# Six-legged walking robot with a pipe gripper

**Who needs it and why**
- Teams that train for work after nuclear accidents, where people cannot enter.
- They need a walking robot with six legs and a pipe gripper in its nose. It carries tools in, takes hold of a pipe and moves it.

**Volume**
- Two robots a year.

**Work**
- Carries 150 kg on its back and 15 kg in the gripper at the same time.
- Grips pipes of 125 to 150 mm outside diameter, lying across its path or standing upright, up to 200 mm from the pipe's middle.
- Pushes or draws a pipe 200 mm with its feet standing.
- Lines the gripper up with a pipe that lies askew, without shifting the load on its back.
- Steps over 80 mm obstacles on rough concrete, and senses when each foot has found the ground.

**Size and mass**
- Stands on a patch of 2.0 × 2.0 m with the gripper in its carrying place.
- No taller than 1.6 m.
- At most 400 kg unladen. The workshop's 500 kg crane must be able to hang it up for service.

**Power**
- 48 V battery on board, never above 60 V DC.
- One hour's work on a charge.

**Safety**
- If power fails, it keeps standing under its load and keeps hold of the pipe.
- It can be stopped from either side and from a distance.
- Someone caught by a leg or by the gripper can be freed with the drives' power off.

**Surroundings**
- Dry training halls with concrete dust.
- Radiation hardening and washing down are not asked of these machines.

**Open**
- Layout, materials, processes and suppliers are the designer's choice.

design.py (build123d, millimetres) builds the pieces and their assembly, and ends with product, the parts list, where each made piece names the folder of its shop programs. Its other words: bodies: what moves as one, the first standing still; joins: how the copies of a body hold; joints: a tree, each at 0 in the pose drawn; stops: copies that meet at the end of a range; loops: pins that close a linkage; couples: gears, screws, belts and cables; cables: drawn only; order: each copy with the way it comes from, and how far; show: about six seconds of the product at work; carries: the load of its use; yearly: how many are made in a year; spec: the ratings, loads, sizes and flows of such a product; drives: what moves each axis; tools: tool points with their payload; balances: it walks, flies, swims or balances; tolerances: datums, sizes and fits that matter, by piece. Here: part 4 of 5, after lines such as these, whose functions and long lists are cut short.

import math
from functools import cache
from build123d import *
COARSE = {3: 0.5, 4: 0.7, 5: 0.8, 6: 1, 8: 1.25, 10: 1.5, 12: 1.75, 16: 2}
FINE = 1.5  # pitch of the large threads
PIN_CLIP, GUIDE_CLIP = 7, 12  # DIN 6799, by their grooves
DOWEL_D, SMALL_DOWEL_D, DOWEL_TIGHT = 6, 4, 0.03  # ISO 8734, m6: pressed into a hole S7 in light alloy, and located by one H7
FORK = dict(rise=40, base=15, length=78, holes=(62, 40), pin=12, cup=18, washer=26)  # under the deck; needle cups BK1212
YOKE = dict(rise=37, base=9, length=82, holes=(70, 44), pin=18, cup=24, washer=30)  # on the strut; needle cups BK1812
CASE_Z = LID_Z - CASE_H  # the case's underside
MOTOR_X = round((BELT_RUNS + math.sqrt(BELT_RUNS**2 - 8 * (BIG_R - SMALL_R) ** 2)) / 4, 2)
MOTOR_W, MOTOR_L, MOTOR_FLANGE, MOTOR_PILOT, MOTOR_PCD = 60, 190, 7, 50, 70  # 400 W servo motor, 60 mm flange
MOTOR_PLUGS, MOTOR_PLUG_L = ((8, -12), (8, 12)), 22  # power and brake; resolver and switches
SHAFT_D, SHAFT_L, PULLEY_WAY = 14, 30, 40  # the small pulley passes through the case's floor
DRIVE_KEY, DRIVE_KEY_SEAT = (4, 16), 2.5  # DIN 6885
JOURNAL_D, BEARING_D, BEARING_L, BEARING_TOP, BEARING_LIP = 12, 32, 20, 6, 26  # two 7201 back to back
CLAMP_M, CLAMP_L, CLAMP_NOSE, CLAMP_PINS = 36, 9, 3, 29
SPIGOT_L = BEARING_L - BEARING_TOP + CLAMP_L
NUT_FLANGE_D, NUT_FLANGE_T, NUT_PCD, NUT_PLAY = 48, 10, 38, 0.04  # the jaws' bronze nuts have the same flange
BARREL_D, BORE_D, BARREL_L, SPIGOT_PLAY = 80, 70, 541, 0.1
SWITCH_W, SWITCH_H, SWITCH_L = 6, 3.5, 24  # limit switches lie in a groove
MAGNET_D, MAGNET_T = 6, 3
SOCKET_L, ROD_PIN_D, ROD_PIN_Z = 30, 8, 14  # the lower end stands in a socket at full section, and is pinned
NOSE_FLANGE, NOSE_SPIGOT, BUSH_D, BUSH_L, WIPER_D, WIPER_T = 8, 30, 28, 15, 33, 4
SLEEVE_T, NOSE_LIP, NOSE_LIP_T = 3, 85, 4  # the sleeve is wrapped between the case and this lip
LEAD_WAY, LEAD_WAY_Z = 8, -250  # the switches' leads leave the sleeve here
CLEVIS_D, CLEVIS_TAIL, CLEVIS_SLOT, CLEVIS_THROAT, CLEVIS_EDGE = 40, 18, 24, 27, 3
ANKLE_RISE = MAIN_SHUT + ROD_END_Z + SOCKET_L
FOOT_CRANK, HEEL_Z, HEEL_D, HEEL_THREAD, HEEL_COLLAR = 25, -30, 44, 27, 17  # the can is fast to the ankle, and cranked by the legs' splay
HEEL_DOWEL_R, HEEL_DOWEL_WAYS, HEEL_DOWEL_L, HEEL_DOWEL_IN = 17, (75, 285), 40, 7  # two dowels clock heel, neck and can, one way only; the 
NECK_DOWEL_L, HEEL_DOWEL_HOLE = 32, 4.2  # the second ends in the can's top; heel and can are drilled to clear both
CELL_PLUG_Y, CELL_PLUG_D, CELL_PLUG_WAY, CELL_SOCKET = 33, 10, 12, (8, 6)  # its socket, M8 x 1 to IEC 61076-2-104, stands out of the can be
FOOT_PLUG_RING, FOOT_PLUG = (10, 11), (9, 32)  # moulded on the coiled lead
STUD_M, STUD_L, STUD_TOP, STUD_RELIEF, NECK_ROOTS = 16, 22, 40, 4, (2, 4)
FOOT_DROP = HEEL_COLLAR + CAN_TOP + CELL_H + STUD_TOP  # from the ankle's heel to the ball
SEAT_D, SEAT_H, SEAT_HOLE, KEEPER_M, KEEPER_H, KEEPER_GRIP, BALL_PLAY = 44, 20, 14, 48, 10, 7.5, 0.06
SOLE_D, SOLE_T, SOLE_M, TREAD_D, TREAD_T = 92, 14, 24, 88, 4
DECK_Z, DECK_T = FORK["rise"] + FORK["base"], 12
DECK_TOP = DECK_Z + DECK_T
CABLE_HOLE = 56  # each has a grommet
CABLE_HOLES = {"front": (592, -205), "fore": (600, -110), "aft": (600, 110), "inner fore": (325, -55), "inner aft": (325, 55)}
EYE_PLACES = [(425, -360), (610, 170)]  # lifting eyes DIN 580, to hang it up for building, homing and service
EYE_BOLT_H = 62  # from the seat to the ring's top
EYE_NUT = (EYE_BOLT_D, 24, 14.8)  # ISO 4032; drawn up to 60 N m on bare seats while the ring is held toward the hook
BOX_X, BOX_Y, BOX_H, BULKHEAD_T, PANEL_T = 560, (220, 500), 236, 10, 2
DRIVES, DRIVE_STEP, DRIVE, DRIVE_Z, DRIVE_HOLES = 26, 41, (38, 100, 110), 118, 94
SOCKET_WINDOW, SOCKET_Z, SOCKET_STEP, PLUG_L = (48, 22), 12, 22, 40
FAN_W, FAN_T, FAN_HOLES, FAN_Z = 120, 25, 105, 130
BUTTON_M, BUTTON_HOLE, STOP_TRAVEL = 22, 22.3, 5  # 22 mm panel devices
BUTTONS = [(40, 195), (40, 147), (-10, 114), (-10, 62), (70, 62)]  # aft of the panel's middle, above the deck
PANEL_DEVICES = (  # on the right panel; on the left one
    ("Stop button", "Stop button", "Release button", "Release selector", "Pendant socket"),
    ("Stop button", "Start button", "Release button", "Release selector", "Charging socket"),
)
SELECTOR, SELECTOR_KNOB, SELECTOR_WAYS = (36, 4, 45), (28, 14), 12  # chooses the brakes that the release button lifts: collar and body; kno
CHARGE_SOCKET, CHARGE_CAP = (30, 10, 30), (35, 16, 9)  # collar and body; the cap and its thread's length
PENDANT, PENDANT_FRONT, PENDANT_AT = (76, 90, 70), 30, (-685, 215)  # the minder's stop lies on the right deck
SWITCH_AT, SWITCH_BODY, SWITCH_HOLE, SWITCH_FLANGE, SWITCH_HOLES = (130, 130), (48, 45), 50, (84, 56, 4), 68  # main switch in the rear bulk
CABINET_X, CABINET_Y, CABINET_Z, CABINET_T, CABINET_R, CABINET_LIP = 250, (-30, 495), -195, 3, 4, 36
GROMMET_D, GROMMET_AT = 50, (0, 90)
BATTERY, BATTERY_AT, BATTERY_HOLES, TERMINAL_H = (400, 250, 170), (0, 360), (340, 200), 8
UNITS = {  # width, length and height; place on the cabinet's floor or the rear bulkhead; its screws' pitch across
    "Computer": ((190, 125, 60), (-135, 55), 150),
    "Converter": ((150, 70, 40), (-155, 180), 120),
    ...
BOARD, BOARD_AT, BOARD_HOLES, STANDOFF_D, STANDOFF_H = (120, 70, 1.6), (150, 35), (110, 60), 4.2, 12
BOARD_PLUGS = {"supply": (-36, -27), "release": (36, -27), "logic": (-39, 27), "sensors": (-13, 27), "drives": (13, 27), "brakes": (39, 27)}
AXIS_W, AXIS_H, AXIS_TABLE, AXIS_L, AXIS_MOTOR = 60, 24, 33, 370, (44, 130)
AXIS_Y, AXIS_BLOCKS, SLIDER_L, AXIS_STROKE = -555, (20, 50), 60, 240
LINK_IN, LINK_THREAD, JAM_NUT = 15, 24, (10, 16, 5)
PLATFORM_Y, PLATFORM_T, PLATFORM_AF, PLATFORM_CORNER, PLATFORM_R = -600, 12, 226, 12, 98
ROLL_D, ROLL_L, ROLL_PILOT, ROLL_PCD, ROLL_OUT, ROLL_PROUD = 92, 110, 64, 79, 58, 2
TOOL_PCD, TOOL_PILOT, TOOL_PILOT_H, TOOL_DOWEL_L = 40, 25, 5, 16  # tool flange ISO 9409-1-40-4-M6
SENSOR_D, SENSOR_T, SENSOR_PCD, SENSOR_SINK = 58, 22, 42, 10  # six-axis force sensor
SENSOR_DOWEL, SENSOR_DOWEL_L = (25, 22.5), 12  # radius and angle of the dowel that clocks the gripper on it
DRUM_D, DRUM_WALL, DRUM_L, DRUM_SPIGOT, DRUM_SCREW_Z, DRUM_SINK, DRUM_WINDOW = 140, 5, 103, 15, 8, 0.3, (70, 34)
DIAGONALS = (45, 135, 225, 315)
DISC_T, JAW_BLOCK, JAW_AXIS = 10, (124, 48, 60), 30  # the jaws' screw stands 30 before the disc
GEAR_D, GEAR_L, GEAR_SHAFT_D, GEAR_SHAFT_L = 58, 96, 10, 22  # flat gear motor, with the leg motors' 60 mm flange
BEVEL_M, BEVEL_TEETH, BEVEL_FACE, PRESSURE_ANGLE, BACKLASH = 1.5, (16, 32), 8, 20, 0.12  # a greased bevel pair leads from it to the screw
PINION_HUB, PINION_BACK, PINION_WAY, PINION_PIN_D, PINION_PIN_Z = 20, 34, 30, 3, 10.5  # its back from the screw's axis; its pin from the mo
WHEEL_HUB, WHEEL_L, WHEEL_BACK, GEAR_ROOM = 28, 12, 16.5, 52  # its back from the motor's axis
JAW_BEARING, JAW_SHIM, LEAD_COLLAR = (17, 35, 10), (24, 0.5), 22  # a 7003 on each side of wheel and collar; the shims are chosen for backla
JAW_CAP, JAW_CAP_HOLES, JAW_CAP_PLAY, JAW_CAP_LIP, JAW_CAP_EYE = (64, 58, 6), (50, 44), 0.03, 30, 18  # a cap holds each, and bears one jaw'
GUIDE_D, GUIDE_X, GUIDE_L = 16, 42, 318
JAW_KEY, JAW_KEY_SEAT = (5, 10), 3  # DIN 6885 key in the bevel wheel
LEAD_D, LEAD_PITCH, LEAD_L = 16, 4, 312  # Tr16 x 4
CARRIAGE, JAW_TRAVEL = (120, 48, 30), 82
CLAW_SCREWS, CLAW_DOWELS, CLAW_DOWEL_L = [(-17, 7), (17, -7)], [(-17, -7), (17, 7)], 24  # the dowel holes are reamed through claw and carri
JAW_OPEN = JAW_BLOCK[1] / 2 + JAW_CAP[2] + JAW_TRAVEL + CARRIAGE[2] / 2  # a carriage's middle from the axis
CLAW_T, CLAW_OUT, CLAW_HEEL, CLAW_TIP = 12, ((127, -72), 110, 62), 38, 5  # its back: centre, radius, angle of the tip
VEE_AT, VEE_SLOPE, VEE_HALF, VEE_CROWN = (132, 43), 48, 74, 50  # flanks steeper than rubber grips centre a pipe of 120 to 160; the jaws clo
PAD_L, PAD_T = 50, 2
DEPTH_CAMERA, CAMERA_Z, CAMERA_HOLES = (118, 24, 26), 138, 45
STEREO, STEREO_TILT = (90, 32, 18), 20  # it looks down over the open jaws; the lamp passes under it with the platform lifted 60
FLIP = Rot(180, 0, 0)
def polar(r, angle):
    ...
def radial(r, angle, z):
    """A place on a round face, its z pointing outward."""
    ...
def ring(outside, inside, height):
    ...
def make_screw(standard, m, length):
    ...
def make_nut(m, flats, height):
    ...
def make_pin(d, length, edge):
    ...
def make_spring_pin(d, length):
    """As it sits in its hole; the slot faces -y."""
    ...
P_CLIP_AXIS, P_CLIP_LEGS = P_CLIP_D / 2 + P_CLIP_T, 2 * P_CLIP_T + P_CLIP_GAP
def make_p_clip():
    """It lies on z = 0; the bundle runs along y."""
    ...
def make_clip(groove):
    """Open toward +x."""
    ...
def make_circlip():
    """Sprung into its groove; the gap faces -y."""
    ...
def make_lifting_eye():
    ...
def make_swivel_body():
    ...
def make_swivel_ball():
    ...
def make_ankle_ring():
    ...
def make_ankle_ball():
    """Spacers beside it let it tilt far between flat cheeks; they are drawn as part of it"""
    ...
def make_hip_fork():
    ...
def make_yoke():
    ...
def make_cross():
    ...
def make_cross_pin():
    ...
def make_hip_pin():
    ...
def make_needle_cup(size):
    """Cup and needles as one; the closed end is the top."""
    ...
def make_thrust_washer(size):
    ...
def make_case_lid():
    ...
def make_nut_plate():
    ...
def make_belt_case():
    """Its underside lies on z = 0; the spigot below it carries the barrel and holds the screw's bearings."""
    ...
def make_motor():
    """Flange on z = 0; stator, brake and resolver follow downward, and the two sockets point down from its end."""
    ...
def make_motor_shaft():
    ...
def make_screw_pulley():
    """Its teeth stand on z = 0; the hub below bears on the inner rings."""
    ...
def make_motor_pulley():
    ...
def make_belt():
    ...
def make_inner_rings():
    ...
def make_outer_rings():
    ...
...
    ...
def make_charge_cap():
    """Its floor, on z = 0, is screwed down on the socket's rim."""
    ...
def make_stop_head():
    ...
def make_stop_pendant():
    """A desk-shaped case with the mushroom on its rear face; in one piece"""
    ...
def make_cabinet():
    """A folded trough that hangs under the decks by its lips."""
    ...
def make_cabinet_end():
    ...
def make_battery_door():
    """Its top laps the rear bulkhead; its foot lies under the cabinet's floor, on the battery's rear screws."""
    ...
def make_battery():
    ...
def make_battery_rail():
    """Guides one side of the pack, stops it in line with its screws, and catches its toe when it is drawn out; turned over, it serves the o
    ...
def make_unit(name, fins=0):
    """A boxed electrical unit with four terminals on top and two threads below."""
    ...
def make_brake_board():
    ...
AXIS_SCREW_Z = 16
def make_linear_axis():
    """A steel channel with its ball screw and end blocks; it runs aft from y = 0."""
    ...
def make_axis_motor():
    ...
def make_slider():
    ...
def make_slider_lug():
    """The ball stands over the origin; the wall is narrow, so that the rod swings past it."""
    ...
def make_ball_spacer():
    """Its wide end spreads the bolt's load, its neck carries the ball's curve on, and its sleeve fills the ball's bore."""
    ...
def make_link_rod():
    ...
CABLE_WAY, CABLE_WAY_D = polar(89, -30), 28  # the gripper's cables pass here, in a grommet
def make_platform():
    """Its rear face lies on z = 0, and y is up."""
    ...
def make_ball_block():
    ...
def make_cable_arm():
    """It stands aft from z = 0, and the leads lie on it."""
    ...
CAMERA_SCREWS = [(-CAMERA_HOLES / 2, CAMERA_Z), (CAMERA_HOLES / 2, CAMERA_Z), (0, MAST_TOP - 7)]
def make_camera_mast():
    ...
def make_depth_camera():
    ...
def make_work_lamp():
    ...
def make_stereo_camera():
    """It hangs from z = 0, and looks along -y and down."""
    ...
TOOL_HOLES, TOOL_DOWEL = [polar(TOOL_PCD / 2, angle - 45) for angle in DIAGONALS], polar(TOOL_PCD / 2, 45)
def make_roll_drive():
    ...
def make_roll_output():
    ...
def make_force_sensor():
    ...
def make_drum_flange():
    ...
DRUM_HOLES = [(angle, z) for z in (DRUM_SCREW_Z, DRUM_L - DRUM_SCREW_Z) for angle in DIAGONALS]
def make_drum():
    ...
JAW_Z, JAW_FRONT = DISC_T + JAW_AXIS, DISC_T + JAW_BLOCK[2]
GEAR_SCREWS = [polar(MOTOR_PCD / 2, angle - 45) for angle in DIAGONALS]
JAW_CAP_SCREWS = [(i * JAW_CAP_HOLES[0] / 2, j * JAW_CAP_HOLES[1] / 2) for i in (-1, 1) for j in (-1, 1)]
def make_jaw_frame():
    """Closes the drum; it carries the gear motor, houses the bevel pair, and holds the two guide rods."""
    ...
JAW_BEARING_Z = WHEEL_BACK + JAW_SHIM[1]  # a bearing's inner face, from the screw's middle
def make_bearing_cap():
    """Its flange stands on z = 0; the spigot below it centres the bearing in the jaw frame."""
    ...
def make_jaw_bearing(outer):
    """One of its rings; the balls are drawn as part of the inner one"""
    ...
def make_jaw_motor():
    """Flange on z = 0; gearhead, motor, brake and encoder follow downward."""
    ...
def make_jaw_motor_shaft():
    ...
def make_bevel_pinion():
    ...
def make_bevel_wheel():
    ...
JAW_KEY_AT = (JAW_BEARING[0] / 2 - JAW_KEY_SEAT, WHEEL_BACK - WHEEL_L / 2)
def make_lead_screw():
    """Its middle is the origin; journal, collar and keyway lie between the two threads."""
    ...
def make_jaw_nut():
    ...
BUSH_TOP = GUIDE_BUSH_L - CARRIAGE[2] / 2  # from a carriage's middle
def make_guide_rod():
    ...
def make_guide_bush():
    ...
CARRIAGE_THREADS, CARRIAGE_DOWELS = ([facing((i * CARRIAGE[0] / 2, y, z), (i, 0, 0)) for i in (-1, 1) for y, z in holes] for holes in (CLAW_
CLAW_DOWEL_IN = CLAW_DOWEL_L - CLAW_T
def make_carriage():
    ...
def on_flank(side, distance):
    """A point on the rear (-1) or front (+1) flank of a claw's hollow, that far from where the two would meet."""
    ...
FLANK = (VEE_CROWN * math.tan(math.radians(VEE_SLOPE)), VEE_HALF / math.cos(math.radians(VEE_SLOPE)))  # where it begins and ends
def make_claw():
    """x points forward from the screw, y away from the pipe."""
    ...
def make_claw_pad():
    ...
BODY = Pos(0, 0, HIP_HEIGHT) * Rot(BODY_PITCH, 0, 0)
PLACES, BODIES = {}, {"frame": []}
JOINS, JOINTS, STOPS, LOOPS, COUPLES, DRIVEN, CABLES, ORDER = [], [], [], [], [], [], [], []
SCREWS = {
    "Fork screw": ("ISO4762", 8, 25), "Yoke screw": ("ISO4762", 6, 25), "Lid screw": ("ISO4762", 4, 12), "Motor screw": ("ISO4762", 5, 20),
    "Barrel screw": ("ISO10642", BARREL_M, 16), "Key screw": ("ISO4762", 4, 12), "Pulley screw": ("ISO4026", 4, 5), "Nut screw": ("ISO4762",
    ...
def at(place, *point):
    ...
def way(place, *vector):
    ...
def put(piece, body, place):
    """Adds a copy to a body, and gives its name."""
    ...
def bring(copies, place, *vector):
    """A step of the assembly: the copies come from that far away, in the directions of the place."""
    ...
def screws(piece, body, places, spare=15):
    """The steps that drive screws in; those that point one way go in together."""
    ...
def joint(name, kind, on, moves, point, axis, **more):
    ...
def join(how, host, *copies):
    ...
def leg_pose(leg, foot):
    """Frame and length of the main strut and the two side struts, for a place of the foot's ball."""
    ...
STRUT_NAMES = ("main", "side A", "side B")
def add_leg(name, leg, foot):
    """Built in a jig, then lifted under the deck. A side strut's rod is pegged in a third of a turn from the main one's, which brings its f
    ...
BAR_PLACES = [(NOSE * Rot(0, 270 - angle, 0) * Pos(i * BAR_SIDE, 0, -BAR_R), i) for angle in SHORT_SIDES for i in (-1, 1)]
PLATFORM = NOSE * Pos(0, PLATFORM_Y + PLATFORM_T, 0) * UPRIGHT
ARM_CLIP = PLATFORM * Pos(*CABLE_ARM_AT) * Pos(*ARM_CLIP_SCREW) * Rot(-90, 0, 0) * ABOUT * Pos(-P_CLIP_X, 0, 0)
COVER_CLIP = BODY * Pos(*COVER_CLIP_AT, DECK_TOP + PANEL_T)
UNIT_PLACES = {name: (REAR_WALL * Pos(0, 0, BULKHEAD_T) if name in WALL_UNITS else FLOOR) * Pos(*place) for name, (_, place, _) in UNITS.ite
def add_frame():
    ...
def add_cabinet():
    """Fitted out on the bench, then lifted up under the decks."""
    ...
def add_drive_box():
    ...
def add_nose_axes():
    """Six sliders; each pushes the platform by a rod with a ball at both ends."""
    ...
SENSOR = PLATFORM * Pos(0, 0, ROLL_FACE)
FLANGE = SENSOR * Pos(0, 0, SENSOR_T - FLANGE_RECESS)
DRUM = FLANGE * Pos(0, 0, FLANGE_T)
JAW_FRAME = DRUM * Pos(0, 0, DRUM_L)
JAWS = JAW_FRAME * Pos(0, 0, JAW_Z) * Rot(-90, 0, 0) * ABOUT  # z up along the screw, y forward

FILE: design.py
def add_jaw(name, place, cap):
    """A carriage with two bushes and two padded claws goes on the rods. With the screw at rest its nut is then spun on, to the same gauge block as the other, and bolted."""
    top = place * Pos(0, 0, CARRIAGE[2] / 2)
    carriage, nut = put("Carriage", name, place), put("Jaw nut", name, top)
    bushes = [put("Guide bush", name, place * Pos(i * GUIDE_X, 0, -CARRIAGE[2] / 2)) for i in (-1, 1)]
    dowels = [put("Claw dowel", name, place * hole * Pos(0, 0, -CLAW_DOWEL_IN)) for hole in CARRIAGE_DOWELS]
    join("press", carriage, *bushes, *dowels)
    steps = [{"put": [carriage]}, bring(bushes, place, 0, 0, 55)]
    for i, pins in ((-1, dowels[:2]), (1, dowels[2:])):
        side = place * Location(Plane((i * (CARRIAGE[0] + CLAW_T) / 2 - CLAW_T / 2, 0, 0), (0, 1, 0), (1, 0, 0)))
        flanks = [side * Pos(*on_flank(j, FLANK[0] + PAD_L / 2), CLAW_T / 2) * Rot(0, 0, -j * VEE_SLOPE) * Rot(90, 0, 0) for j in (-1, 1)]
        claw, pads = put("Claw", name, side), [put("Claw pad", name, flank) for flank in flanks]
        join("glue", claw, *pads)
        steps += [bring(pins, place, i * 20, 0, 0), bring(claw, place, i * 20, 0, 0), bring(pads, place, 0, 0, -30)]
    steps += screws("Claw screw", name, [place * hole * Pos(0, 0, CLAW_T) for hole in CARRIAGE_THREADS])
    joint(name, "slide", "gripper", name, place.position, way(place, 0, 0, -1), range=[0, JAW_TRAVEL])
    clips = [put("Clip", "gripper", place * Pos(i * GUIDE_X, 0, BUSH_TOP) * Rot(0, 0, 90 + 90 * i)) for i in (-1, 1)]
    STOPS.extend([{"joint": name, "at": 0, "between": [bushes[0], clips[0]]}, {"joint": name, "at": JAW_TRAVEL, "between": [carriage, cap]}])
    return nut, [{"group": name, "steps": steps}, bring(f"@{name}", place, 0, 0, 70), bring(nut, place, 0, 0, 55),
                 *screws("Nut screw", name, [top * Pos(x, y, NUT_FLANGE_T) for x, y in NUT_HOLES]), *[bring(clip, place, i * 25, 0, 0) for clip, i in zip(clips, (-1, 1))]]


def add_gripper():
    body = "gripper"
    screw, ends = JAWS * Rot(0, 0, 180 / BEVEL_TEETH[1]), (JAWS, JAWS * Rot(0, 180, 0))
    motor, pinion = [put("Jaw motor", body, JAW_FRAME), put("Jaw motor shaft", "jaw rotor", JAW_FRAME)], put("Bevel pinion", "jaw rotor", JAW_FRAME * Pos(0, 0, JAW_Z))
    pin = put("Pinion pin", "jaw rotor", JAW_FRAME * radial(PINION_HUB / 2, 90, PINION_PIN_Z))
    lead, wheel, key = put("Lead screw", "jaw screw", screw), put("Bevel wheel", "jaw screw", screw * FLIP), put("Jaw key", "jaw screw", screw * Pos(JAW_KEY_AT[0], 0, JAW_KEY_AT[1]))
    join("press", pin, pinion, motor[1])
    spindle, caps, closing = [{"put": [lead]}, bring(key, screw, 10, 0, 0), bring(wheel, screw, 0, 0, LEAD_L / 2)], [], []
    for end in ends:
        bearing, face = end * Pos(0, 0, JAW_BEARING_Z), end * Pos(0, 0, JAW_BLOCK[1] / 2)
        spindle += [bring(put("Jaw shim", "jaw screw", end * Pos(0, 0, WHEEL_BACK)), end, 0, 0, LEAD_L / 2),
                    bring([put("Jaw outer ring", body, bearing), put("Jaw inner ring", "jaw screw", bearing)], end, 0, 0, LEAD_L / 2)]
        caps.append(put("Bearing cap", body, face))
        closing += [bring(caps[-1], end, 0, 0, LEAD_L / 2), *screws("Cap screw", body, [face * Pos(x, y, JAW_CAP[2]) for x, y in JAW_CAP_SCREWS])]
    steps = [
        {"put": [put("Jaw frame", body, JAW_FRAME)]}, {"group": "jaw spindle", "steps": spindle}, bring("@jaw spindle", JAWS, 0, 0, 240), *closing,
        {"group": "jaw drive", "steps": [{"put": motor}, bring(pinion, JAW_FRAME, 0, 0, 30), bring(pin, JAW_FRAME, 0, 30, 0)]}, bring("@jaw drive", JAW_FRAME, 0, 0, -50),
        *screws("Gear screw", body, [JAW_FRAME * Pos(x, y, -MOTOR_FLANGE) * FLIP for x, y in GEAR_SCREWS], GEAR_L),
        bring([put("Guide rod", body, JAWS * Pos(i * GUIDE_X, 0, -GUIDE_L / 2)) for i in (-1, 1)], JAWS, 0, 0, 190),
        *screws("Guide screw", body, [JAW_FRAME * Pos(i * GUIDE_X, 0, JAW_Z + GUIDE_D / 2 - 0.02 + SCREWS["Guide screw"][2]) for i in (-1, 1)]),
    ]
    (upper, first), (lower, second) = (add_jaw(name, end * Pos(0, 0, JAW_OPEN), cap) for name, end, cap in zip(("upper jaw", "lower jaw"), ends, caps))
    joint("jaw screw", "hinge", body, "jaw screw", JAWS.position, way(JAWS, 0, 0, 1))
    joint("jaw rotor", "hinge", body, "jaw rotor", JAW_FRAME.position, way(JAW_FRAME, 0, 0, 1))
    # right-hand thread in the upper nut, left-hand in the lower; both drawn plain
    COUPLES.append({"follows": "jaw screw", "drive": "upper jaw", "ratio": 360 / LEAD_PITCH, "between": [lead, upper], "unit": True})
    COUPLES.append({"follows": "lower jaw", "drive": "jaw screw", "ratio": LEAD_PITCH / 360, "between": [lower, lead], "unit": True})
    COUPLES.append({"follows": "jaw rotor", "drive": "jaw screw", "ratio": BEVEL_TEETH[1] / BEVEL_TEETH[0], "between": [pinion, wheel]})
    DRIVEN.append({"joint": "upper jaw", "by": motor, "rated": 700, "peak": 1400, "speed": 10, "brake": True})  # 2.4 N m at 300 rpm for both jaws; bevel pair 2 : 1, 95 %; screw 36 %, bushes 58 %; it locks itself
    sensor, flange = put("Force sensor", body, SENSOR), put("Drum flange", body, FLANGE)
    dowels = [put("Tool dowel", body, SENSOR * Pos(*TOOL_DOWEL, -TOOL_DOWEL_L / 2 - 0.5)), put("Sensor dowel", body, SENSOR * Pos(*polar(*SENSOR_DOWEL), SENSOR_T - SENSOR_DOWEL_L / 2))]
    join("press", "Roll output-1", dowels[0])
    join("press", flange, dowels[1])
    ORDER.extend([
        bring(dowels[0], SENSOR, 0, 0, 20), bring(sensor, SENSOR, 0, 0, 30),
        *screws("Sensor screw", body, [SENSOR * Pos(x, y, SENSOR_T - SENSOR_SINK) for x, y in TOOL_HOLES]),
        {"group": "dowelled flange", "steps": [{"put": [flange]}, bring(dowels[1], SENSOR, 0, 0, -20)]}, bring("@dowelled flange", SENSOR, 0, 0, 30),
        *screws("Flange screw", body, [DRUM * Pos(*polar(SENSOR_PCD / 2, angle)) for angle in DIAGONALS]),
        bring(put("Drum", body, DRUM), SENSOR, 0, 0, 40),
        {"group": "jaws", "steps": steps + first + second}, bring("@jaws", SENSOR, 0, 0, 120),
        *screws("Drum screw", body, [DRUM * radial(DRUM_D / 2 - DRUM_SINK, angle, z) for angle, z in DRUM_HOLES]),
    ])


add_frame()
add_cabinet()
for leg in LEGS:
    add_leg(*leg)
add_nose_axes()
add_gripper()
add_drive_box()

# ================================================================ cables
# 48 V (54.6 full), 50 mm2: battery > 250 A main fuse > main switch > contactor > drive fuses; back from their minus bar to the battery.
#   The drives' limits hold this bus to 200 A, and to 280 A for 3 s; one tripod's nine struts take 250 A at their peak.
#   The drive fuses give each of the 26 drives 20 A on 2.5 mm2, and the braking resistor 30 A on 6 mm2; its chopper starts at 57 V.
# Charging, 20 A on 6 mm2: socket > charge diode, which loses 0.8 W > 30 A branch fuse > main fuse > battery. It joins on the battery's side of the main switch,
#   so the pack charges with the robot off, and the socket is dead unless the charger feeds it. Both stop channels run through the socket's cap: no cap, no drive power.
# 24 V, 20 A: main switch > 15 A branch fuse > converter > brake board, which fuses four rails:
#   logic, 3 A: computer with both cameras, inertial unit, safety relay, radio, fan;      sensors, 2 A: six foot sensors, force sensor, lamp;
#   drives, 5 A: their controls;      brakes, 8 A: from its fuse through both brake contactors in series, back to the board and on to each drive's brake output.
# Each of the 18 leg motors, 6 nose motors, the roll drive and the jaw motor has its own drive, a teal cable (phases and brake, 4 x 1.5 + 2 x 0.5)
# and a black one: a strut's resolver and two limit switches, a nose axis's encoder and two limit switches, the roll's or the jaws' encoder.
# The encoders are absolute, and a drive counts its resolver's turns on a cell, so all axes are known at start. EtherCAT runs from the computer along the drives.
# Three stop buttons, the pendant, the radio stop, the charge cap and the start button work the safety relay. It drops the contactor, the drives' torque enable
# and both brake contactors, and starts again only if their mirror contacts have closed.
# To free someone: brakes' fuse, ahead of the contactors > release button > selector > the drives' release inputs. The brakes lift only while the button is held.
#   Each side's selector has: off, its own three legs (three struts each, 1 A; the other five legs stay locked), the six nose sliders, the roll and the jaws.
TEAL, BLACK, RED, PINK = "#1d6a72 rubber", "black rubber", "#b8281e rubber", "#d8608a rubber"
POWER_D, SIGNAL_D, LEAD_WIRE_D, MAIN_D, LOOM_D = 9, 6, 5, 13, 18
NOSE_LOOP = [(115, -300, -215), (150, -155, -215)]  # lower corners of the platform's loop: 700 long, for 586 from clip to clip at full reach
BUNDLE_R = 5.5  # its leads are tied together, six round the seventh
STRUT_WAYS = {  # the hole by which a strut's cables pass the deck and their place in it, in the order of their drives from the middle outward
    ("front", 1): ("inner fore", 90), ("front", 0): ("inner fore", 210), ("middle", 0): ("inner fore", 330), ("rear", 1): ("inner aft", 150), ("rear", 0): ("inner aft", 330),
    ("front", 2): ("front", 180), ("middle", 1): ("fore", 180), ("middle", 2): ("aft", 210), ("rear", 2): ("aft", 30),
}
HIP_LOOPS = {  # corners of the loop in which they hang from the motor's end to that hole; it keeps 30 or more to spare at the hip's furthest swing and lean
    ("front", 0): [(300, -10, -200), (300, -30, -120)], ("front", 1): [(300, -350, -90), (250, -320, 30), (250, -100, -10)], ("front", 2): [(530, -120, -180), (540, -140, -110)],
    ("middle", 0): [(270, 80, -210), (310, 0, -80)], ("middle", 1): [(480, -160, -220), (440, -150, -160)], ("middle", 2): [(500, 240, -120), (540, 160, -40)],
    ("rear", 0): [(340, -30, -220), (340, -10, -140)], ("rear", 1): [(280, 430, -70), (290, 360, -20), (300, 200, -10)], ("rear", 2): [(430, 80, -180), (520, 100, -80)],
}
PLUG_BEND, LOOP_STEP = 34, 6  # radius of the turn under a motor; from cable to cable in a loop


def on(body, place, *points):
    return [(body, at(place, *point)) for point in points]


def fixed(*points):
    return on("frame", BODY, *points)


def cable(d, finish, corners, sweep=70):
    """Runs from corner to corner, and rounds each one as widely as its neighbours allow."""
    points = [point for _, point in corners]
    runs = [b - a for a, b in zip(points, points[1:])]
    room = [run.length / (1 if k in (0, len(runs) - 1) else 2) for k, run in enumerate(runs)]
    through = [[corners[0][0], points[0], runs[0].normalized()]]
    for k, (body, point) in enumerate(corners[1:], 1):
        cut = min(sweep, *room[k - 1:k + 1]) if k < len(runs) else 0
        for run, sign in zip(runs[k - 1:k + 1], (-1, 1)):
            place = point + run.normalized() * sign * cut
            if (place - through[-1][1]).length > d:
                through.append([body, place, run.normalized()])
    through[-1][1] = points[-1]
    CABLES.append({"d": d, "finish": finish, "through": through})


def to_drive(x, k):
    """The last corners before a drive's motor plug (k = 0) or feedback plug (k = 1)."""
    y, z = BOX_Y[0] + BULKHEAD_T - PLUG_L, DECK_TOP + DRIVE_Z + SOCKET_Z + (0.5 - k) * SOCKET_STEP
    return fixed((x, y - 62 + 20 * k, z), (x, y, z))


def terminal(name, i, j):
    width, length, height = UNITS[name][0]
    return tuple(at(BODY.inverse() * UNIT_PLACES[name], i * width / 4, j * length / 3, height + TERMINAL_H))


def battery_pole(i):
    return BATTERY_AT[0] + i * BATTERY[0] / 4, BATTERY_AT[1] + BATTERY[1] / 2 - 20, CABINET_Z + CABINET_T + BATTERY[2] + TERMINAL_H


def board_plug(name):
    return BOARD_AT[0] + BOARD_PLUGS[name][0], BOARD_AT[1] + BOARD_PLUGS[name][1], CABINET_Z + STANDOFF_H + BOARD[2] + 2


def rising(point, z):
    """A terminal, and the corner above it."""
    return fixed(point, (*point[:2], z))


def from_wall(point, y):
    """A terminal of a unit on the rear bulkhead, and the corner before it."""
    return fixed(point, (point[0], y, point[2]))


def through_grommet(k, end):
    x, y = (a + b for a, b in zip(GROMMET_AT, polar(14, 30 * k)))
    return [*fixed((x, y, DECK_TOP + 40 + 2 * k), (x, y, -2 * k)), *rising(end, -2 * k)[::-1]]


def hank(centre, half, turns, d):
    """Spare length, coiled on the deck."""
    return fixed(*[(centre[0] + i * half[0], centre[1] + j * half[1], DECK_TOP + 10 + d * (1 + k / 4)) for k, (i, j) in enumerate([(1, -1), (-1, -1), (-1, 1), (1, 1)] * turns)])


def hip_loop(side, strut, n):
    return fixed(*[(side * (x + LOOP_STEP * n), y + LOOP_STEP * n, z - LOOP_STEP * n) for x, y, z in HIP_LOOPS[strut]])

def wire_leg(number, name, leg, foot):
    side, row = (1 if foot.X > 0 else -1), name.split()[1]
    pose, hips = leg_pose(leg, foot), hips_of(leg)
    outer = sorted((1, 2), key=lambda k: round(side * hips[k].position.X + hips[k].position.Y * (row == "middle")))
    ranks = list(STRUT_WAYS)
    for rank, k in enumerate((0, *outer)):
        barrel, case = f"{name} {STRUT_NAMES[k]} barrel", pose[k][0] * Pos(0, 0, CASE_Z)
        hole, angle = STRUT_WAYS[row, rank]
        drive, end = side * DRIVE_X[ranks.index((row, rank)) - len(ranks)], -MOTOR_L - MOTOR_PLUG_L
        for n, ((x, y), d, finish) in enumerate(zip(MOTOR_PLUGS, (POWER_D, SIGNAL_D), (TEAL, BLACK))):
            hx, hy = (a + b for a, b in zip(CABLE_HOLES[hole], polar(17, angle + 40 * n)))
            down, up = MOTOR_X + x, MOTOR_X + x + 2 * PLUG_BEND
            turn = on(barrel, case, (down, y, end), (down, y, end - PLUG_BEND), (up, y / 2, end - PLUG_BEND), (up, y / 2, end + 40))
            over = [(drive, 50, DECK_TOP + 30 + 10 * n)] if hy < 0 else []
            cable(d, finish, turn + hip_loop(side, (row, rank), n) + fixed((side * hx, hy, 5), (side * hx, hy, DECK_TOP + 45), *over) + to_drive(drive, n))
        for z, aside in ((SWITCH_Z[0] - SWITCH_L / 2, 1.2), (SWITCH_Z[1] + SWITCH_L / 2, -1.2)):
            x, (px, py), bend = BARREL_D / 2 - SWITCH_H / 2, MOTOR_PLUGS[1], LEAD_WAY_Z + aside
            cable(2, BLACK, on(barrel, case, (x, aside, z), (x, aside, bend), (MOTOR_X + px - 6, py + aside, bend), (MOTOR_X + px - 6, py + aside, end)), sweep=6)
    (main, length), body = pose[0], f"{name} main"
    socket = main * Pos(0, 0, -length) * HEEL * Pos(0, CELL_PLUG_Y, STUD_TOP - FOOT_DROP + CELL_PLUG_Z + FOOT_PLUG[1])
    low, high, turns = ANKLE_RISE - length, CASE_Z - BARREL_L - NOSE_FLANGE - 16, 4
    corners = on(f"{body} rod", socket, (0, 0, 0), (0, 0, 60))
    for k in range(4 * turns + 1):  # the coiled length
        x, y = polar(19, 180 + 90 * k)
        corners += on(f"{body} {'rod' if k <= 2 * turns else 'barrel'}", main, (x - 36, y, low + (high - low) * k / (4 * turns)))
    hx, hy = CABLE_HOLES[STRUT_WAYS[row, 0][0]]
    hx, beside = side * (hx + (3 if row == "middle" else -3)), BARREL_D / 2 + SLEEVE_T + LEAD_WIRE_D
    corners += on(f"{body} barrel", main, (-20, -beside - 14, high + 4), (beside + 14, -20, high + 50), (beside, 0, high + 120), (beside, 0, CASE_Z - 310), (MOTOR_X + 85, 0, CASE_Z - 280), (MOTOR_X + 85, 0, CASE_Z - 170))
    cable(LEAD_WIRE_D, BLACK, corners + hip_loop(side, (row, 0), 2) + fixed((hx, hy, 5), (hx, hy, DECK_TOP + 40)) + through_grommet(number, terminal("Computer", 1, 1)))


def hanging(angle, off=BUNDLE_R):
    """One lead's corners through both clips and the loop between them; angle and off give its place in the bundle."""
    first, last = (at(BODY.inverse() * clip, 0, 0, P_CLIP_AXIS) for clip in (ARM_CLIP, COVER_CLIP))
    aft, (aside, rise) = Vector(0, 1, 0), polar(off, angle)
    line = [first - aft * 120, first - aft * 55, first + aft * 55, *map(Vector, NOSE_LOOP), last - aft * 55, last + aft * 55, last + aft * 120]
    normals = [Vector(1, 0, 0).cross(b - a).normalized() for a, b in zip(line, line[1:])]
    corners = [point + Vector(aside, 0, 0) + (m + n) * rise / (1 + m.dot(n)) for point, m, n in zip(line[1:], normals, normals[1:])]
    return on("platform", BODY, *corners[:3]) + fixed(*corners[3:])


def wire_nose():
    drives = DRIVE_X[DRIVES // 2 - 4:DRIVES // 2 + 4]
    bars = sorted((bar for bar, _ in BAR_PLACES), key=lambda bar: bar.position.X)
    aft = AXIS_Y + AXIS_L + AXIS_MOTOR[1]
    for n, (d, finish) in enumerate(((POWER_D - 2, TEAL), (SIGNAL_D, BLACK))):
        for k, (bar, drive) in enumerate(zip(bars, drives[:2] + drives[-4:])):
            y, top, level = aft - 14 - 14 * n, AXIS_SCREW_Z + AXIS_MOTOR[0] / 2, DECK_TOP + 30 + 10 * n
            corner = CABINET_X - 10 * k  # the lower pair climbs the cabinet's far corner
            climb = fixed((corner, y, CABINET_Z), (corner, y, level)) if k in (2, 3) else fixed((drive, y + 10, level))
            cable(d, finish, on("frame", bar, (0, y, top), (0, y, top + 50)) + climb + fixed((drive, 30, level)) + to_drive(drive, n))
        roll = on("platform", PLATFORM, *[(*polar(r, -36), -60 - 14 * n) for r in (ROLL_D / 2 - 8, 88)])
        cable(d, finish, roll + hanging(180 + 70 * n) + to_drive(drives[2], n))
        x, y = CABLE_WAY[0] + 8 * n - 4, CABLE_WAY[1]
        wide = DRUM_D / 2 + 45 - 8 * n  # slack for the roll's whole range
        window = on("gripper", DRUM, (10 * n - 5, GEAR_D / 2, 30), (10 * n - 5, wide - 12, 30), (*polar(wide + 10, 40), 40), (*polar(wide + 35, -10), 85))
        cable(d, finish, window + on("platform", PLATFORM, (x, y, 125), (x, y, -50)) + hanging(70 * n) + to_drive(drives[3], n), sweep=45)
    x, y = CABLE_WAY[0], CABLE_WAY[1] + 6
    sensor = on("gripper", SENSOR, (0, SENSOR_D / 2, 8), (0, 60, 8), (60, 70, 8), (110, 20, 30)) + on("platform", PLATFORM, (x, y, 50), (x, y, -50))
    cable(4, BLACK, sensor + hanging(302) + through_grommet(6, terminal("Computer", 1, -1)))
    camera = on("platform", PLATFORM, (45, CAMERA_Z, 0), (45, CAMERA_Z, -45), (35, 60, -60), (74, -42, -90))
    cable(4, BLACK, camera + hanging(122) + through_grommet(7, terminal("Computer", -1, -1)))
    lamp = on("platform", PLATFORM, (10, CAMERA_SCREWS[2][1], 0), (10, CAMERA_SCREWS[2][1], -30), (35, 60, -54), (78, -46, -84))
    cable(4, BLACK, lamp + hanging(0, 0) + through_grommet(8, board_plug("sensors")))
    stereo = fixed((0, RING_MIDDLES[0] + STEREO[1] / 2, OPENING_TOP - 10), (0, RING_MIDDLES[1] + 90, OPENING_TOP - 10), (0, -40, DECK_TOP + 56))
    cable(LEAD_WIRE_D, BLACK, stereo + through_grommet(9, terminal("Computer", -1, -1)))


def wire_cabinet():
    fuse, branch, contactor, relay, brakes, bus, resistor, diode = (lambda i, j, name=name: terminal(name, i, j) for name in (
        "Main fuse", "Branch fuses", "Contactor", "Safety relay", "Brake contactors", "Drive fuses", "Braking resistor", "Charge diode"))
    back, aisle = BOX_Y[0] + BULKHEAD_T + DRIVE[1], 370  # behind the drives
    for i, end, z in ((1, fuse(-1, 1), 42), (-1, contactor(1, 1), 28)):
        stud = (SWITCH_AT[0] + i * SWITCH_BODY[0] / 4, BOX_Y[1] - SWITCH_BODY[1] - TERMINAL_H, DECK_TOP + SWITCH_AT[1])
        cable(MAIN_D, RED, from_wall(stud, aisle) + fixed((stud[0], aisle, z)) + rising(end, z)[::-1])
    for finish, source, end, x in ((RED, contactor(-1, 1), bus(1, -1), -140), (BLACK, battery_pole(-1), bus(-1, -1), -215)):
        cable(MAIN_D, finish, rising(source, 45) + fixed((x, aisle, 45)) + from_wall(end, aisle)[::-1])
    for d, finish, a, b, z in (
        (MAIN_D, RED, battery_pole(1), fuse(1, 1), 45), (MAIN_D, RED, contactor(1, 1), branch(-1, 1), -55), (MAIN_D, RED, fuse(-1, 1), branch(1, 1), -80),
        (SIGNAL_D, RED, branch(-1, -1), terminal("Converter", 1, 1), -30), (SIGNAL_D, BLACK, battery_pole(-1), terminal("Converter", -1, 1), 30),
        (SIGNAL_D, RED, terminal("Converter", 1, -1), board_plug("supply"), -60), (SIGNAL_D, BLACK, terminal("Converter", -1, -1), board_plug("supply"), -50),
        (LEAD_WIRE_D, BLACK, board_plug("logic"), terminal("Computer", -1, 1), -70), (LEAD_WIRE_D, BLACK, board_plug("logic"), relay(1, -1), -45),
        (LEAD_WIRE_D, BLACK, board_plug("sensors"), terminal("Computer", 1, 1), -90), (LEAD_WIRE_D, BLACK, terminal("Inertial unit", -1, 1), terminal("Computer", 1, -1), -100),
        (LEAD_WIRE_D, BLACK, relay(1, 1), contactor(-1, -1), -55), (LEAD_WIRE_D, BLACK, relay(-1, -1), brakes(-1, 1), -40), (LEAD_WIRE_D, BLACK, relay(-1, -1), brakes(1, 1), -30),
        (SIGNAL_D, RED, board_plug("release"), brakes(-1, -1), -90), (SIGNAL_D, RED, brakes(1, -1), board_plug("release"), -80),
    ):
        cable(d, finish, rising(a, z) + rising(b, z)[::-1])
    for finish, i in ((RED, 1), (BLACK, -1)):
        cable(SIGNAL_D, finish, from_wall(bus(i, 1), aisle + 30) + from_wall(resistor(i, 1), aisle + 30)[::-1])
    for k, (d, finish, source) in enumerate(((SIGNAL_D, BLACK, board_plug("drives")), (SIGNAL_D, RED, board_plug("brakes")), (LEAD_WIRE_D, BLACK, relay(-1, 1)), (LEAD_WIRE_D, PINK, terminal("Computer", -1, 1)))):
        z, low = DECK_TOP + DRIVE_Z - 45 + 10 * k, 50 - 7 * k
        cable(d, finish, rising(source, low) + fixed((source[0], back + 80, low), (-200, back + 80, z), (DRIVE_X[0] + 10, back + 80 - 8 * k, z), (DRIVE_X[0] + 10, back + d / 2, z), (DRIVE_X[-1], back + d / 2, z)))
    for finish, j in ((RED, 1), (BLACK, -1)):  # each drive's own pair, in a loom to the right and one to the left
        for i, end in ((-1, DRIVE_X[0]), (1, DRIVE_X[-1])):
            start = bus(i, j)
            cable(LOOM_D, finish, from_wall(start, back + LOOM_D / 2) + fixed((end, back + LOOM_D / 2, start[2])))
    right, left = ([(i * (BOX_X + PANEL_T - (30 if "socket" in piece else 45)), sum(BOX_Y) / 2 + y, DECK_TOP + z) for piece, (y, z) in zip(pieces, BUTTONS)] for i, pieces in zip((-1, 1), PANEL_DEVICES))
    for k, (end, source) in enumerate(((right[0], relay(-1, 1)), (right[1], relay(1, 1)), (right[2], board_plug("release")), (right[4], relay(-1, 1)),
                                       (left[0], relay(1, 1)), (left[1], relay(1, -1)), (left[2], board_plug("release")), (left[4], relay(-1, 1)))):
        cable(LEAD_WIRE_D, BLACK, fixed(end, (end[0] * 0.85, end[1], end[2]), (end[0] * 0.4, aisle + 20, 110), (source[0], aisle - 20, 25 + 4 * k)) + rising(source, 25 + 4 * k)[::-1])
    for i, (button, (x, y, z)) in ((-1, right[2:4]), (1, left[2:4])):  # the selectors
        cable(LEAD_WIRE_D, BLACK, fixed(button, (x - i * 30, *button[1:]), (x - i * 30, y, z + 5), (x, y, z + 5)))
        level = DECK_TOP + DRIVE_Z + 45 + 5 * i
        cable(POWER_D, BLACK, fixed((x, y, z - 3), (x - i * 70, y + 20, z - 3), (x - i * 70, y + 20, level), (x - i * 160, back + POWER_D / 2, level), (-i * 150, back + POWER_D / 2, level)))
    x, y, z = left[4]
    cable(SIGNAL_D, RED, fixed((x, y + 4, z), (x - 30, y + 4, z), (x - 50, aisle + 20, z + 30)) + from_wall(diode(1, -1), aisle + 20)[::-1])
    cable(SIGNAL_D, RED, from_wall(diode(-1, -1), aisle + 20) + fixed((230, y + 8, 100), (130, y + 8, 40)) + rising(branch(1, -1), 40)[::-1])
    cable(SIGNAL_D, BLACK, fixed((x, y - 4, z), (x - 90, y - 4, z), (230, y, 100), (130, y, 40)) + rising(battery_pole(-1), 40)[::-1])
    radio, fan = (RADIO_AT[0], sum(BOX_Y) / 2 + RADIO_AT[1], DECK_TOP + BOX_H - 12), (FAN_W / 2 - 20, BOX_Y[1] - BULKHEAD_T - FAN_T / 2, DECK_TOP + FAN_Z - FAN_W / 2)
    for end, source, z in ((radio, relay(1, -1), 28), (radio, terminal("Computer", 1, 1), 34), (fan, board_plug("logic"), 4)):
        cable(4, BLACK, rising(end, z) + rising(source, z)[::-1])
    cable(POWER_D, PINK, hank((-470, 70), (55, 85), 4, POWER_D) + through_grommet(10, terminal("Computer", -1, 1)))  # the service lead
    (x, y), plug = PENDANT_AT, right[4][1:]
    start = fixed((x, y - PENDANT[1] / 2, DECK_TOP + 16), (x, y - PENDANT[1] / 2 - 40, DECK_TOP + 16), (-610, 60, DECK_TOP + 16))
    over_eye = (-EYE_PLACES[1][0], EYE_PLACES[1][1], DECK_TOP + EYE_BOLT_H + 15)
    cable(POWER_D, BLACK, start + hank((-655, 30), (45, 70), 5, POWER_D) + fixed(over_eye, (-625, *plug), (-BOX_X - PANEL_T, *plug)))  # the pendant's lead


for number, leg in enumerate(LEGS):
    wire_leg(number, *leg)
wire_nose()
wire_cabinet()


def stride(tripod, ahead, lift):
    """The strut travels that put three feet ahead of their places, and above the floor."""
    move = {}
    for name, leg, foot in LEGS[tripod::2]:
        for part, (_, drawn), (_, moved) in zip(STRUT_NAMES, leg_pose(leg, foot), leg_pose(leg, foot + Vector(0, -ahead, lift))):
            move[f"{name} {part}"] = round(moved - drawn, 1)
    return move


def reach(travel):
    return {f"nose {k}": travel for k in range(1, 7)}


SHOW = [
    {"move": {**stride(0, 40, 90), **stride(1, -40, 0)}, "seconds": 0.7},
    {"move": {**stride(0, 80, 0), **stride(1, -80, 0)}, "seconds": 0.7},
    {"move": {**stride(0, 40, 0), **stride(1, -40, 90)}, "seconds": 0.7},
    {"move": {**stride(0, 0, 0), **stride(1, 0, 0)}, "seconds": 0.7},
    {"move": reach(150), "seconds": 0.8},
    {"move": {"upper jaw": 62}, "seconds": 1.4},
    {"move": {**reach(20), "roll": 45}, "seconds": 1},
]


def copies(name, shape):
    return [place * shape for place in PLACES[name]]


if __name__ == "__main__":
    assembly = Compound(children=[
        *copies("Ring", make_ring()),  # Ring
        *copies("Axis bar", make_axis_bar()),  # Axis bar
        *copies("Wing rib", make_wing_rib()),  # Wing rib
        *copies("Name plate", make_name_plate()),  # Name plate
        *copies("Deck", make_deck()),  # Deck
        *copies("Lifting eye", make_lifting_eye()),  # Lifting eye
        *copies("Eye nut", make_nut(*EYE_NUT)),  # Eye nut
        *copies("Front bulkhead", make_front_bulkhead()),  # Front bulkhead
        *copies("Rear bulkhead", make_rear_bulkhead()),  # Rear bulkhead
        *copies("Box lid", make_box_lid()),  # Box lid
        *copies("Box side", make_box_side()),  # Box side
        *copies("Servo drive", make_servo_drive()),  # Servo drive
        *copies("Fan", make_fan()),  # Fan
        *copies("Stop button", panel_device(29.5, 11, 45, socket=(18.1, 5 + STOP_TRAVEL))),  # Stop button
        *copies("Stop head", make_stop_head()),  # Stop head
        *copies("Main switch", make_main_switch()),  # Main switch
        *copies("Switch knob", make_switch_knob()),  # Switch knob
        *copies("Start button", panel_device(29.5, 12, 45)),  # Start button
        *copies("Release button", panel_device(29.5, 14, 45)),  # Release button
        *copies("Release selector", panel_device(*SELECTOR, socket=(6.1, 15))),  # Release selector
        *copies("Selector knob", make_selector_knob()),  # Selector knob
        *copies("Pendant socket", panel_device(30, 16, 30, socket=(17, 16))),  # Pendant socket
        *copies("Stop pendant", make_stop_pendant()),  # Stop pendant
        *copies("Charging socket", panel_device(*CHARGE_SOCKET, socket=(17, 14))),  # Charging socket
        *copies("Charge cap", make_charge_cap()),  # Charge cap
        *copies("Radio", panel_device(86, 18, 14)),  # Radio
        *copies("Panel nut", ring(29, BUTTON_M, 6)),  # Panel nut
        *copies("Cabinet", make_cabinet()),  # Cabinet
        *copies("Cabinet end", make_cabinet_end()),  # Cabinet end
        *copies("Battery door", make_battery_door()),  # Battery door
        *copies("Cabinet cover", make_cabinet_cover()),  # Cabinet cover
        *copies("Grommet", make_grommet(GROMMET_D, PANEL_T)),  # Grommet
        *copies("Deck grommet", make_grommet(CABLE_HOLE, DECK_T)),  # Deck grommet
        *copies("Battery", make_battery()),  # Battery
        *copies("Battery rail", make_battery_rail()),  # Battery rail
        *copies("Computer", make_unit("Computer", fins=12)),  # Computer
        *copies("Converter", make_unit("Converter", fins=8)),  # Converter
        *copies("Inertial unit", make_unit("Inertial unit")),  # Inertial unit
        *copies("Safety relay", make_unit("Safety relay")),  # Safety relay
        *copies("Contactor", make_unit("Contactor")),  # Contactor
        *copies("Main fuse", make_unit("Main fuse")),  # Main fuse
        *copies("Branch fuses", make_unit("Branch fuses")),  # Branch fuses
        *copies("Brake contactors", make_unit("Brake contactors")),  # Brake contactors
        *copies("Drive fuses", make_unit("Drive fuses")),  # Drive fuses
        *copies("Braking resistor", make_unit("Braking resistor", fins=10)),  # Braking resistor
        *copies("Charge diode", make_unit("Charge diode", fins=6)),  # Charge diode
        *copies("Brake board", make_brake_board()),  # Brake board
        *copies("Standoff", ring(STANDOFF_D, 3, STANDOFF_H)),  # Standoff
        *copies("Linear axis", make_linear_axis()),  # Linear axis
        *copies("Axis motor", make_axis_motor()),  # Axis motor
        *copies("Slider", make_slider()),  # Slider
        *copies("Slider lug", make_slider_lug()),  # Slider lug
        *copies("Link rod", make_link_rod()),  # Link rod
        *copies("Jam nut", make_nut(*JAM_NUT)),  # Jam nut
        *copies("Link end", make_swivel_body()),  # Link end
        *copies("Link ball", make_swivel_ball()),  # Link ball
        *copies("Ball spacer", make_ball_spacer()),  # Ball spacer
        *copies("Platform", make_platform()),  # Platform
        *copies("Platform grommet", make_grommet(CABLE_WAY_D, PLATFORM_T)),  # Platform grommet
        *copies("Ball block", make_ball_block()),  # Ball block
        *copies("Camera mast", make_camera_mast()),  # Camera mast
        *copies("Depth camera", make_depth_camera()),  # Depth camera
        *copies("Work lamp", make_work_lamp()),  # Work lamp
        *copies("Stereo camera", make_stereo_camera()),  # Stereo camera
        *copies("Cable arm", make_cable_arm()),  # Cable arm
        *copies("Cable clip", make_p_clip()),  # Cable clip
        *copies("Clip nut", make_nut(5, 8, 4.7)),  # Clip nut
        *copies("Roll drive", make_roll_drive()),  # Roll drive
        *copies("Roll output", make_roll_output()),  # Roll output
        *copies("Force sensor", make_force_sensor()),  # Force sensor
        *copies("Tool dowel", make_pin(DOWEL_D, TOOL_DOWEL_L, 0.4)),  # Tool dowel
        *copies("Sensor dowel", make_pin(SMALL_DOWEL_D, SENSOR_DOWEL_L, 0.3)),  # Sensor dowel
        *copies("Drum flange", make_drum_flange()),  # Drum flange
        *copies("Drum", make_drum()),  # Drum
        *copies("Jaw frame", make_jaw_frame()),  # Jaw frame
        *copies("Jaw motor", make_jaw_motor()),  # Jaw motor
        *copies("Jaw motor shaft", make_jaw_motor_shaft()),  # Jaw motor shaft
        *copies("Bevel pinion", make_bevel_pinion()),  # Bevel pinion
        *copies("Pinion pin", make_spring_pin(PINION_PIN_D, PINION_HUB)),  # Pinion pin
        *copies("Bevel wheel", make_bevel_wheel()),  # Bevel wheel
        *copies("Jaw shim", ring(JAW_SHIM[0], JAW_BEARING[0] + 0.1, JAW_SHIM[1])),  # Jaw shim
        *copies("Jaw inner ring", make_jaw_bearing(outer=False)),  # Jaw inner ring
        *copies("Jaw outer ring", make_jaw_bearing(outer=True)),  # Jaw outer ring
        *copies("Bearing cap", make_bearing_cap()),  # Bearing cap
        *copies("Lead screw", make_lead_screw()),  # Lead screw
        *copies("Jaw key", make_key(JAW_KEY)),  # Jaw key
        *copies("Jaw nut", make_jaw_nut()),  # Jaw nut
        *copies("Guide rod", make_guide_rod()),  # Guide rod
        *copies("Clip", make_clip(GUIDE_CLIP)),  # Clip
        *copies("Guide bush", make_guide_bush()),  # Guide bush
        *copies("Carriage", make_carriage()),  # Carriage
        *copies("Claw", make_claw()),  # Claw
        *copies("Claw dowel", make_pin(DOWEL_D, CLAW_DOWEL_L, 0.4)),  # Claw dowel
        *copies("Claw pad", make_claw_pad()),  # Claw pad
        *copies("Hip fork", make_hip_fork()),  # Hip fork
        *copies("Yoke", make_yoke()),  # Yoke
        *copies("Cross", make_cross()),  # Cross
        *copies("Cross pin", make_cross_pin()),  # Cross pin
        *copies("Hip pin", make_hip_pin()),  # Hip pin
        *copies("Needle cup", make_needle_cup(YOKE)),  # Needle cup
        *copies("Fork cup", make_needle_cup(FORK)),  # Fork cup
        *copies("Thrust washer", make_thrust_washer(YOKE)),  # Thrust washer
        *copies("Fork washer", make_thrust_washer(FORK)),  # Fork washer
        *copies("Case lid", make_case_lid()),  # Case lid
        *copies("Belt case", make_belt_case()),  # Belt case
        *copies("Nut plate", make_nut_plate()),  # Nut plate
        *copies("Leg motor", make_motor()),  # Leg motor
        *copies("Leg motor shaft", make_motor_shaft()),  # Leg motor shaft
        *copies("Motor pulley", make_motor_pulley()),  # Motor pulley
        *copies("Screw pulley", make_screw_pulley()),  # Screw pulley
        *copies("Belt", make_belt()),  # Belt
        *copies("Drive key", make_key(DRIVE_KEY)),  # Drive key
        *copies("Lock nut", make_nut(12, 18, 6)),  # Lock nut
        *copies("Inner rings", make_inner_rings()),  # Inner rings
        *copies("Outer rings", make_outer_rings()),  # Outer rings
        *copies("Bearing clamp", make_bearing_clamp()),  # Bearing clamp
        *copies("Ball screw", make_ball_screw()),  # Ball screw
        *copies("Ball nut", make_ball_nut()),  # Ball nut
        *copies("Tip bush", make_tip_bush()),  # Tip bush
        *copies("Pin clip", make_clip(PIN_CLIP)),  # Pin clip
        *copies("Carrier", make_carrier()),  # Carrier
        *copies("Wear band", make_wear_band()),  # Wear band
        *copies("Guide key", make_guide_key()),  # Guide key
        *copies("Magnet", make_pin(MAGNET_D, MAGNET_T, 0.2)),  # Magnet
        *copies("Rod", make_rod()),  # Rod
        *copies("Rod peg", make_rod_peg()),  # Rod peg
        *copies("Barrel", make_barrel()),  # Barrel
        *copies("Slot cover", make_slot_cover()),  # Slot cover
        *copies("Limit switch", make_limit_switch()),  # Limit switch
        *copies("Nose cap", make_nose_cap()),  # Nose cap
        *copies("Rod bush", make_rod_bush()),  # Rod bush
        *copies("Wiper", make_wiper()),  # Wiper
        *copies("Bumper", make_bumper()),  # Bumper
        *copies("Sleeve", make_sleeve()),  # Sleeve
        *copies("Seam tape", make_seam_tape()),  # Seam tape
        *copies("Rod fork", make_rod_fork()),  # Rod fork
        *copies("Rod pin", make_spring_pin(ROD_PIN_D, CLEVIS_D)),  # Rod pin
        *copies("Ankle pin", make_ankle_pin()),  # Ankle pin
        *copies("Ankle ring", make_ankle_ring()),  # Ankle ring
        *copies("Circlip", make_circlip()),  # Circlip
        *copies("Ankle ball", make_ankle_ball()),  # Ankle ball
        *copies("Ankle", make_ankle()),  # Ankle
        *copies("Foot neck", make_foot_neck()),  # Foot neck
        *copies("Heel dowel", make_pin(SMALL_DOWEL_D, HEEL_DOWEL_L, 0.3)),  # Heel dowel
        *copies("Neck dowel", make_pin(SMALL_DOWEL_D, NECK_DOWEL_L, 0.3)),  # Neck dowel
        *copies("Foot stud", make_foot_stud()),  # Foot stud
        *copies("Ball seat", make_ball_seat()),  # Ball seat
        *copies("Ball keeper", make_ball_keeper()),  # Ball keeper
        *copies("Foot socket", make_foot_socket()),  # Foot socket
        *copies("Foot can", make_foot_can()),  # Foot can
        *copies("Foot sensor", make_foot_sensor()),  # Foot sensor
        *copies("Foot plug", make_foot_plug()),  # Foot plug
        *copies("Sole", make_sole()),  # Sole
        *copies("Tread", make_tread()),  # Tread
        *copies("Fork screw", make_screw(*SCREWS["Fork screw"])),  # Fork screw
        *copies("Yoke screw", make_screw(*SCREWS["Yoke screw"])),  # Yoke screw
        *copies("Lid screw", make_screw(*SCREWS["Lid screw"])),  # Lid screw
        *copies("Motor screw", make_screw(*SCREWS["Motor screw"])),  # Motor screw
        *copies("Barrel screw", make_screw(*SCREWS["Barrel screw"])),  # Barrel screw
        *copies("Key screw", make_screw(*SCREWS["Key screw"])),  # Key screw
        *copies("Pulley screw", make_screw(*SCREWS["Pulley screw"])),  # Pulley screw
        *copies("Nut screw", make_screw(*SCREWS["Nut screw"])),  # Nut screw
        *copies("Ring screw", make_screw(*SCREWS["Ring screw"])),  # Ring screw
        *copies("Wing screw", make_screw(*SCREWS["Wing screw"])),  # Wing screw
        *copies("Bulkhead screw", make_screw(*SCREWS["Bulkhead screw"])),  # Bulkhead screw
        *copies("Panel screw", make_screw(*SCREWS["Panel screw"])),  # Panel screw
        *copies("Drive screw", make_screw(*SCREWS["Drive screw"])),  # Drive screw
        *copies("Fan screw", make_screw(*SCREWS["Fan screw"])),  # Fan screw
        *copies("Hanger screw", make_screw(*SCREWS["Hanger screw"])),  # Hanger screw
        *copies("Board screw", make_screw(*SCREWS["Board screw"])),  # Board screw
        *copies("Axis screw", make_screw(*SCREWS["Axis screw"])),  # Axis screw
        *copies("Lug screw", make_screw(*SCREWS["Lug screw"])),  # Lug screw
        *copies("Ball bolt", make_screw(*SCREWS["Ball bolt"])),  # Ball bolt
        *copies("Platform screw", make_screw(*SCREWS["Platform screw"])),  # Platform screw
        *copies("Sensor screw", make_screw(*SCREWS["Sensor screw"])),  # Sensor screw
        *copies("Flange screw", make_screw(*SCREWS["Flange screw"])),  # Flange screw
        *copies("Gear screw", make_screw(*SCREWS["Gear screw"])),  # Gear screw
        *copies("Guide screw", make_screw(*SCREWS["Guide screw"])),  # Guide screw
        *copies("Claw screw", make_screw(*SCREWS["Claw screw"])),  # Claw screw
        *copies("Drum screw", make_screw(*SCREWS["Drum screw"])),  # Drum screw
        *copies("Keeper screw", make_screw(*SCREWS["Keeper screw"])),  # Keeper screw
        *copies("Door screw", make_screw(*SCREWS["Door screw"])),  # Door screw
        *copies("Heel bolt", make_screw(*SCREWS["Heel bolt"])),  # Heel bolt
        *copies("Cell screw", make_screw(*SCREWS["Cell screw"])),  # Cell screw
        *copies("Cap screw", make_screw(*SCREWS["Cap screw"])),  # Cap screw

        *copies("Clip screw", make_screw(*SCREWS["Clip screw"])),  # Clip screw
    ])


def thread(male, d, pitch, z0, z1, x=0, y=0):
    return {"male": male, "d": d, "pitch": pitch, "from": [x, y, z0], "to": [x, y, z1]}


def holes(m, depth, centres, z=0):
    """The tapped holes of a bought unit; a negative depth runs down from z."""
    return [thread(False, m, COARSE[m], z, z + depth, x, y) for x, y in centres]


def made(name, material, finish, **more):
    return {name: {"folder": name.lower().replace(" ", "_"), "material": material, "finish": finish, **more}}


def bought(name, what, material, finish, grams, **more):
    return {name: {"bought": what, "material": material, "finish": finish, "grams": grams, **more}}


ALLOY, STRONG_ALLOY, SHEET_ALLOY = "aluminium 6061-T6", "aluminium 7075-T6", "aluminium 5052-H32"
YELLOW, GOLD, PALE_GOLD, GREY = "#e59410 paint", "#c2a23c paint", "#e2b04e paint", "#9a9a9e paint"
LEG_MOTOR = "servo motor 48 V 400 W, 1.27 N m, 3000 rpm, 60 mm flange, with resolver and 24 V brake of 2 N m"
BALL_SCREW = "ball screw 16 x 5 with flanged nut DIN 69051, 13.5 kN"
BEARING_PAIR = "angular contact ball bearing pair 7201 DB, 12 x 32 x 20"
ANKLE_EYE = "spherical plain bearing GE10FW, 10 x 22 x 12, 31 kN, with two spacers"

LEG_PIECES = {
    **made("Hip fork", STRONG_ALLOY, GOLD),
    **made("Yoke", STRONG_ALLOY, GOLD),
    **made("Cross", "alloy steel 42CrMo4", "blackened steel"),
    **made("Cross pin", "bearing steel 100Cr6", "ground steel"),
    **made("Hip pin", "bearing steel 100Cr6", "ground steel"),
    **made("Belt case", ALLOY, GOLD, threads=[thread(False, CLAMP_M, FINE, -SPIGOT_L, CLAMP_L - SPIGOT_L - 0.5)]),
    **made("Case lid", ALLOY, GOLD),
    **made("Nut plate", "mild steel S235", "blackened steel"),
    **made("Bearing clamp", "steel C45", "blackened steel", threads=[thread(True, CLAMP_M, FINE, 0, CLAMP_L - CLAMP_NOSE)]),
    **made("Tip bush", "acetal (POM)", "white plastic"),
    **made("Carrier", ALLOY, "aluminium"),
    **made("Guide key", "phosphor bronze", "bronze"),
    **made("Rod", "alloy steel 42CrMo4", "chrome"),
    **made("Rod peg", "alloy steel 42CrMo4", "bright steel"),
    **made("Barrel", ALLOY, "aluminium"),
    **made("Slot cover", SHEET_ALLOY, "aluminium"),
    **made("Nose cap", ALLOY, GOLD),
    **made("Bumper", "rubber NBR", "#9a3a24 rubber"),
    **made("Sleeve", "fabric", "#e4e1e8 fabric"),
    **made("Rod fork", STRONG_ALLOY, GOLD),
    **made("Ankle", STRONG_ALLOY, GOLD, threads=[{**thread(False, STUD_M, COARSE[STUD_M], 0, 0), "from": HEEL.position, "to": at(HEEL, 0, 0, HEEL_THREAD)}]),
    **made("Foot neck", STRONG_ALLOY, "#26262a paint"),
    **made("Foot stud", "alloy steel 42CrMo4", "blackened steel", threads=[thread(True, STUD_M, COARSE[STUD_M], STUD_TOP + STUD_RELIEF, STUD_TOP + STUD_L)]),
    **made("Ball seat", "phosphor bronze", "bronze"),
    **made("Ball keeper", "phosphor bronze", "bronze", threads=[thread(True, KEEPER_M, FINE, 0, KEEPER_H)]),
    **made("Foot socket", ALLOY, "#26262a paint", threads=[thread(False, KEEPER_M, FINE, KEEPER_H, -1), thread(True, SOLE_M, FINE, FOOT_SOCKET_OUTSIDE[2][1], FOOT_SOCKET_OUTSIDE[0][1])]),
    **made("Foot can", ALLOY, "aluminium"),
    **made("Sole", ALLOY, "aluminium", threads=[thread(False, SOLE_M, FINE, 0, SOLE_T)]),
    **made("Tread", "rubber NBR", "dark grey rubber"),
    **bought("Needle cup", "closed needle bearing BK1812, 18 x 24 x 12", "bearing steel", "bright steel", 15),  # cup and needles in one piece
    **bought("Fork cup", "closed needle bearing BK1212, 12 x 18 x 12", "bearing steel", "bright steel", 11),
    **bought("Thrust washer", "composite thrust washer 18 x 30 x 1, steel back", "steel with bronze lining", "tin-plated steel", 3),
    **bought("Fork washer", "composite thrust washer 12 x 26 x 1, steel back", "steel with bronze lining", "tin-plated steel", 3),
    **bought("Leg motor", LEG_MOTOR, "aluminium", "#2c2c2e paint", 1630),
    **bought("Leg motor shaft", LEG_MOTOR, "steel", "bright steel", 72),
    **bought("Motor pulley", "timing pulley HTD 5M, 20 teeth, 15 mm belt, bore 14, keyway", "aluminium", "aluminium", 38, threads=[{"male": False, "d": 4, "pitch": 0.7, "from": [0, SHAFT_D / 2, -5.5], "to": [0, 13, -5.5]}]),
    **bought("Screw pulley", "timing pulley HTD 5M, 35 teeth, 15 mm belt, bore 12, keyway", "aluminium", "aluminium", 98),
    **bought("Belt", "timing belt HTD 300-5M-15", "rubber", "black rubber", 16, flexible=True),
    **bought("Drive key", "parallel key DIN6885 A 4 x 4 x 16", "steel C45", "bright steel", 2),
    **bought("Inner rings", BEARING_PAIR, "bearing steel", "bright steel", 30),
    **bought("Outer rings", BEARING_PAIR, "bearing steel", "bright steel", 44),
    **bought("Ball screw", BALL_SCREW, "bearing steel", "bright steel", 728, threads=[thread(True, JOURNAL_D, 1, JOURNAL_L - 2, JOURNAL_L + 9)]),
    **bought("Ball nut", BALL_SCREW, "bearing steel", "grey steel", 220),
    **bought("Wear band", "guide strip 9.8 x 1.5, filled PTFE", "PTFE", "#d9cf9c plastic", 7, flexible=True),
    **bought("Rod bush", "wrapped composite bush 25 x 28 x 15", "steel with bronze and PTFE lining", "tin-plated steel", 14),
    **bought("Wiper", "rod wiper 25 x 33 x 4", "rubber NBR", "black rubber", 3),
    **bought("Limit switch", "magnetic cylinder switch 24 V, with lead", "PA6", "black plastic", 4),
    **bought("Seam tape", "self-adhesive cloth tape, 25 wide", "fabric", "#e4e1e8 fabric", 4),
    **bought("Ankle ring", ANKLE_EYE, "bearing steel", "bright steel", 9),
    **bought("Ankle ball", ANKLE_EYE, "bearing steel", "chrome", 15),
    **bought("Circlip", "flat snap ring for bores SB 22, 1.75 x 1, groove 22.6 x 1.1", "spring steel", "blackened steel", 1, flexible=True),
    **bought("Ankle pin", "hardened clevis pin 10 x 45, grooved for a clip", "alloy steel", "blackened steel", 31),
    **bought("Rod pin", "slotted spring pin ISO 8752 8 x 40, heavy duty, 42.76 kN", "spring steel", "blackened steel", 9),
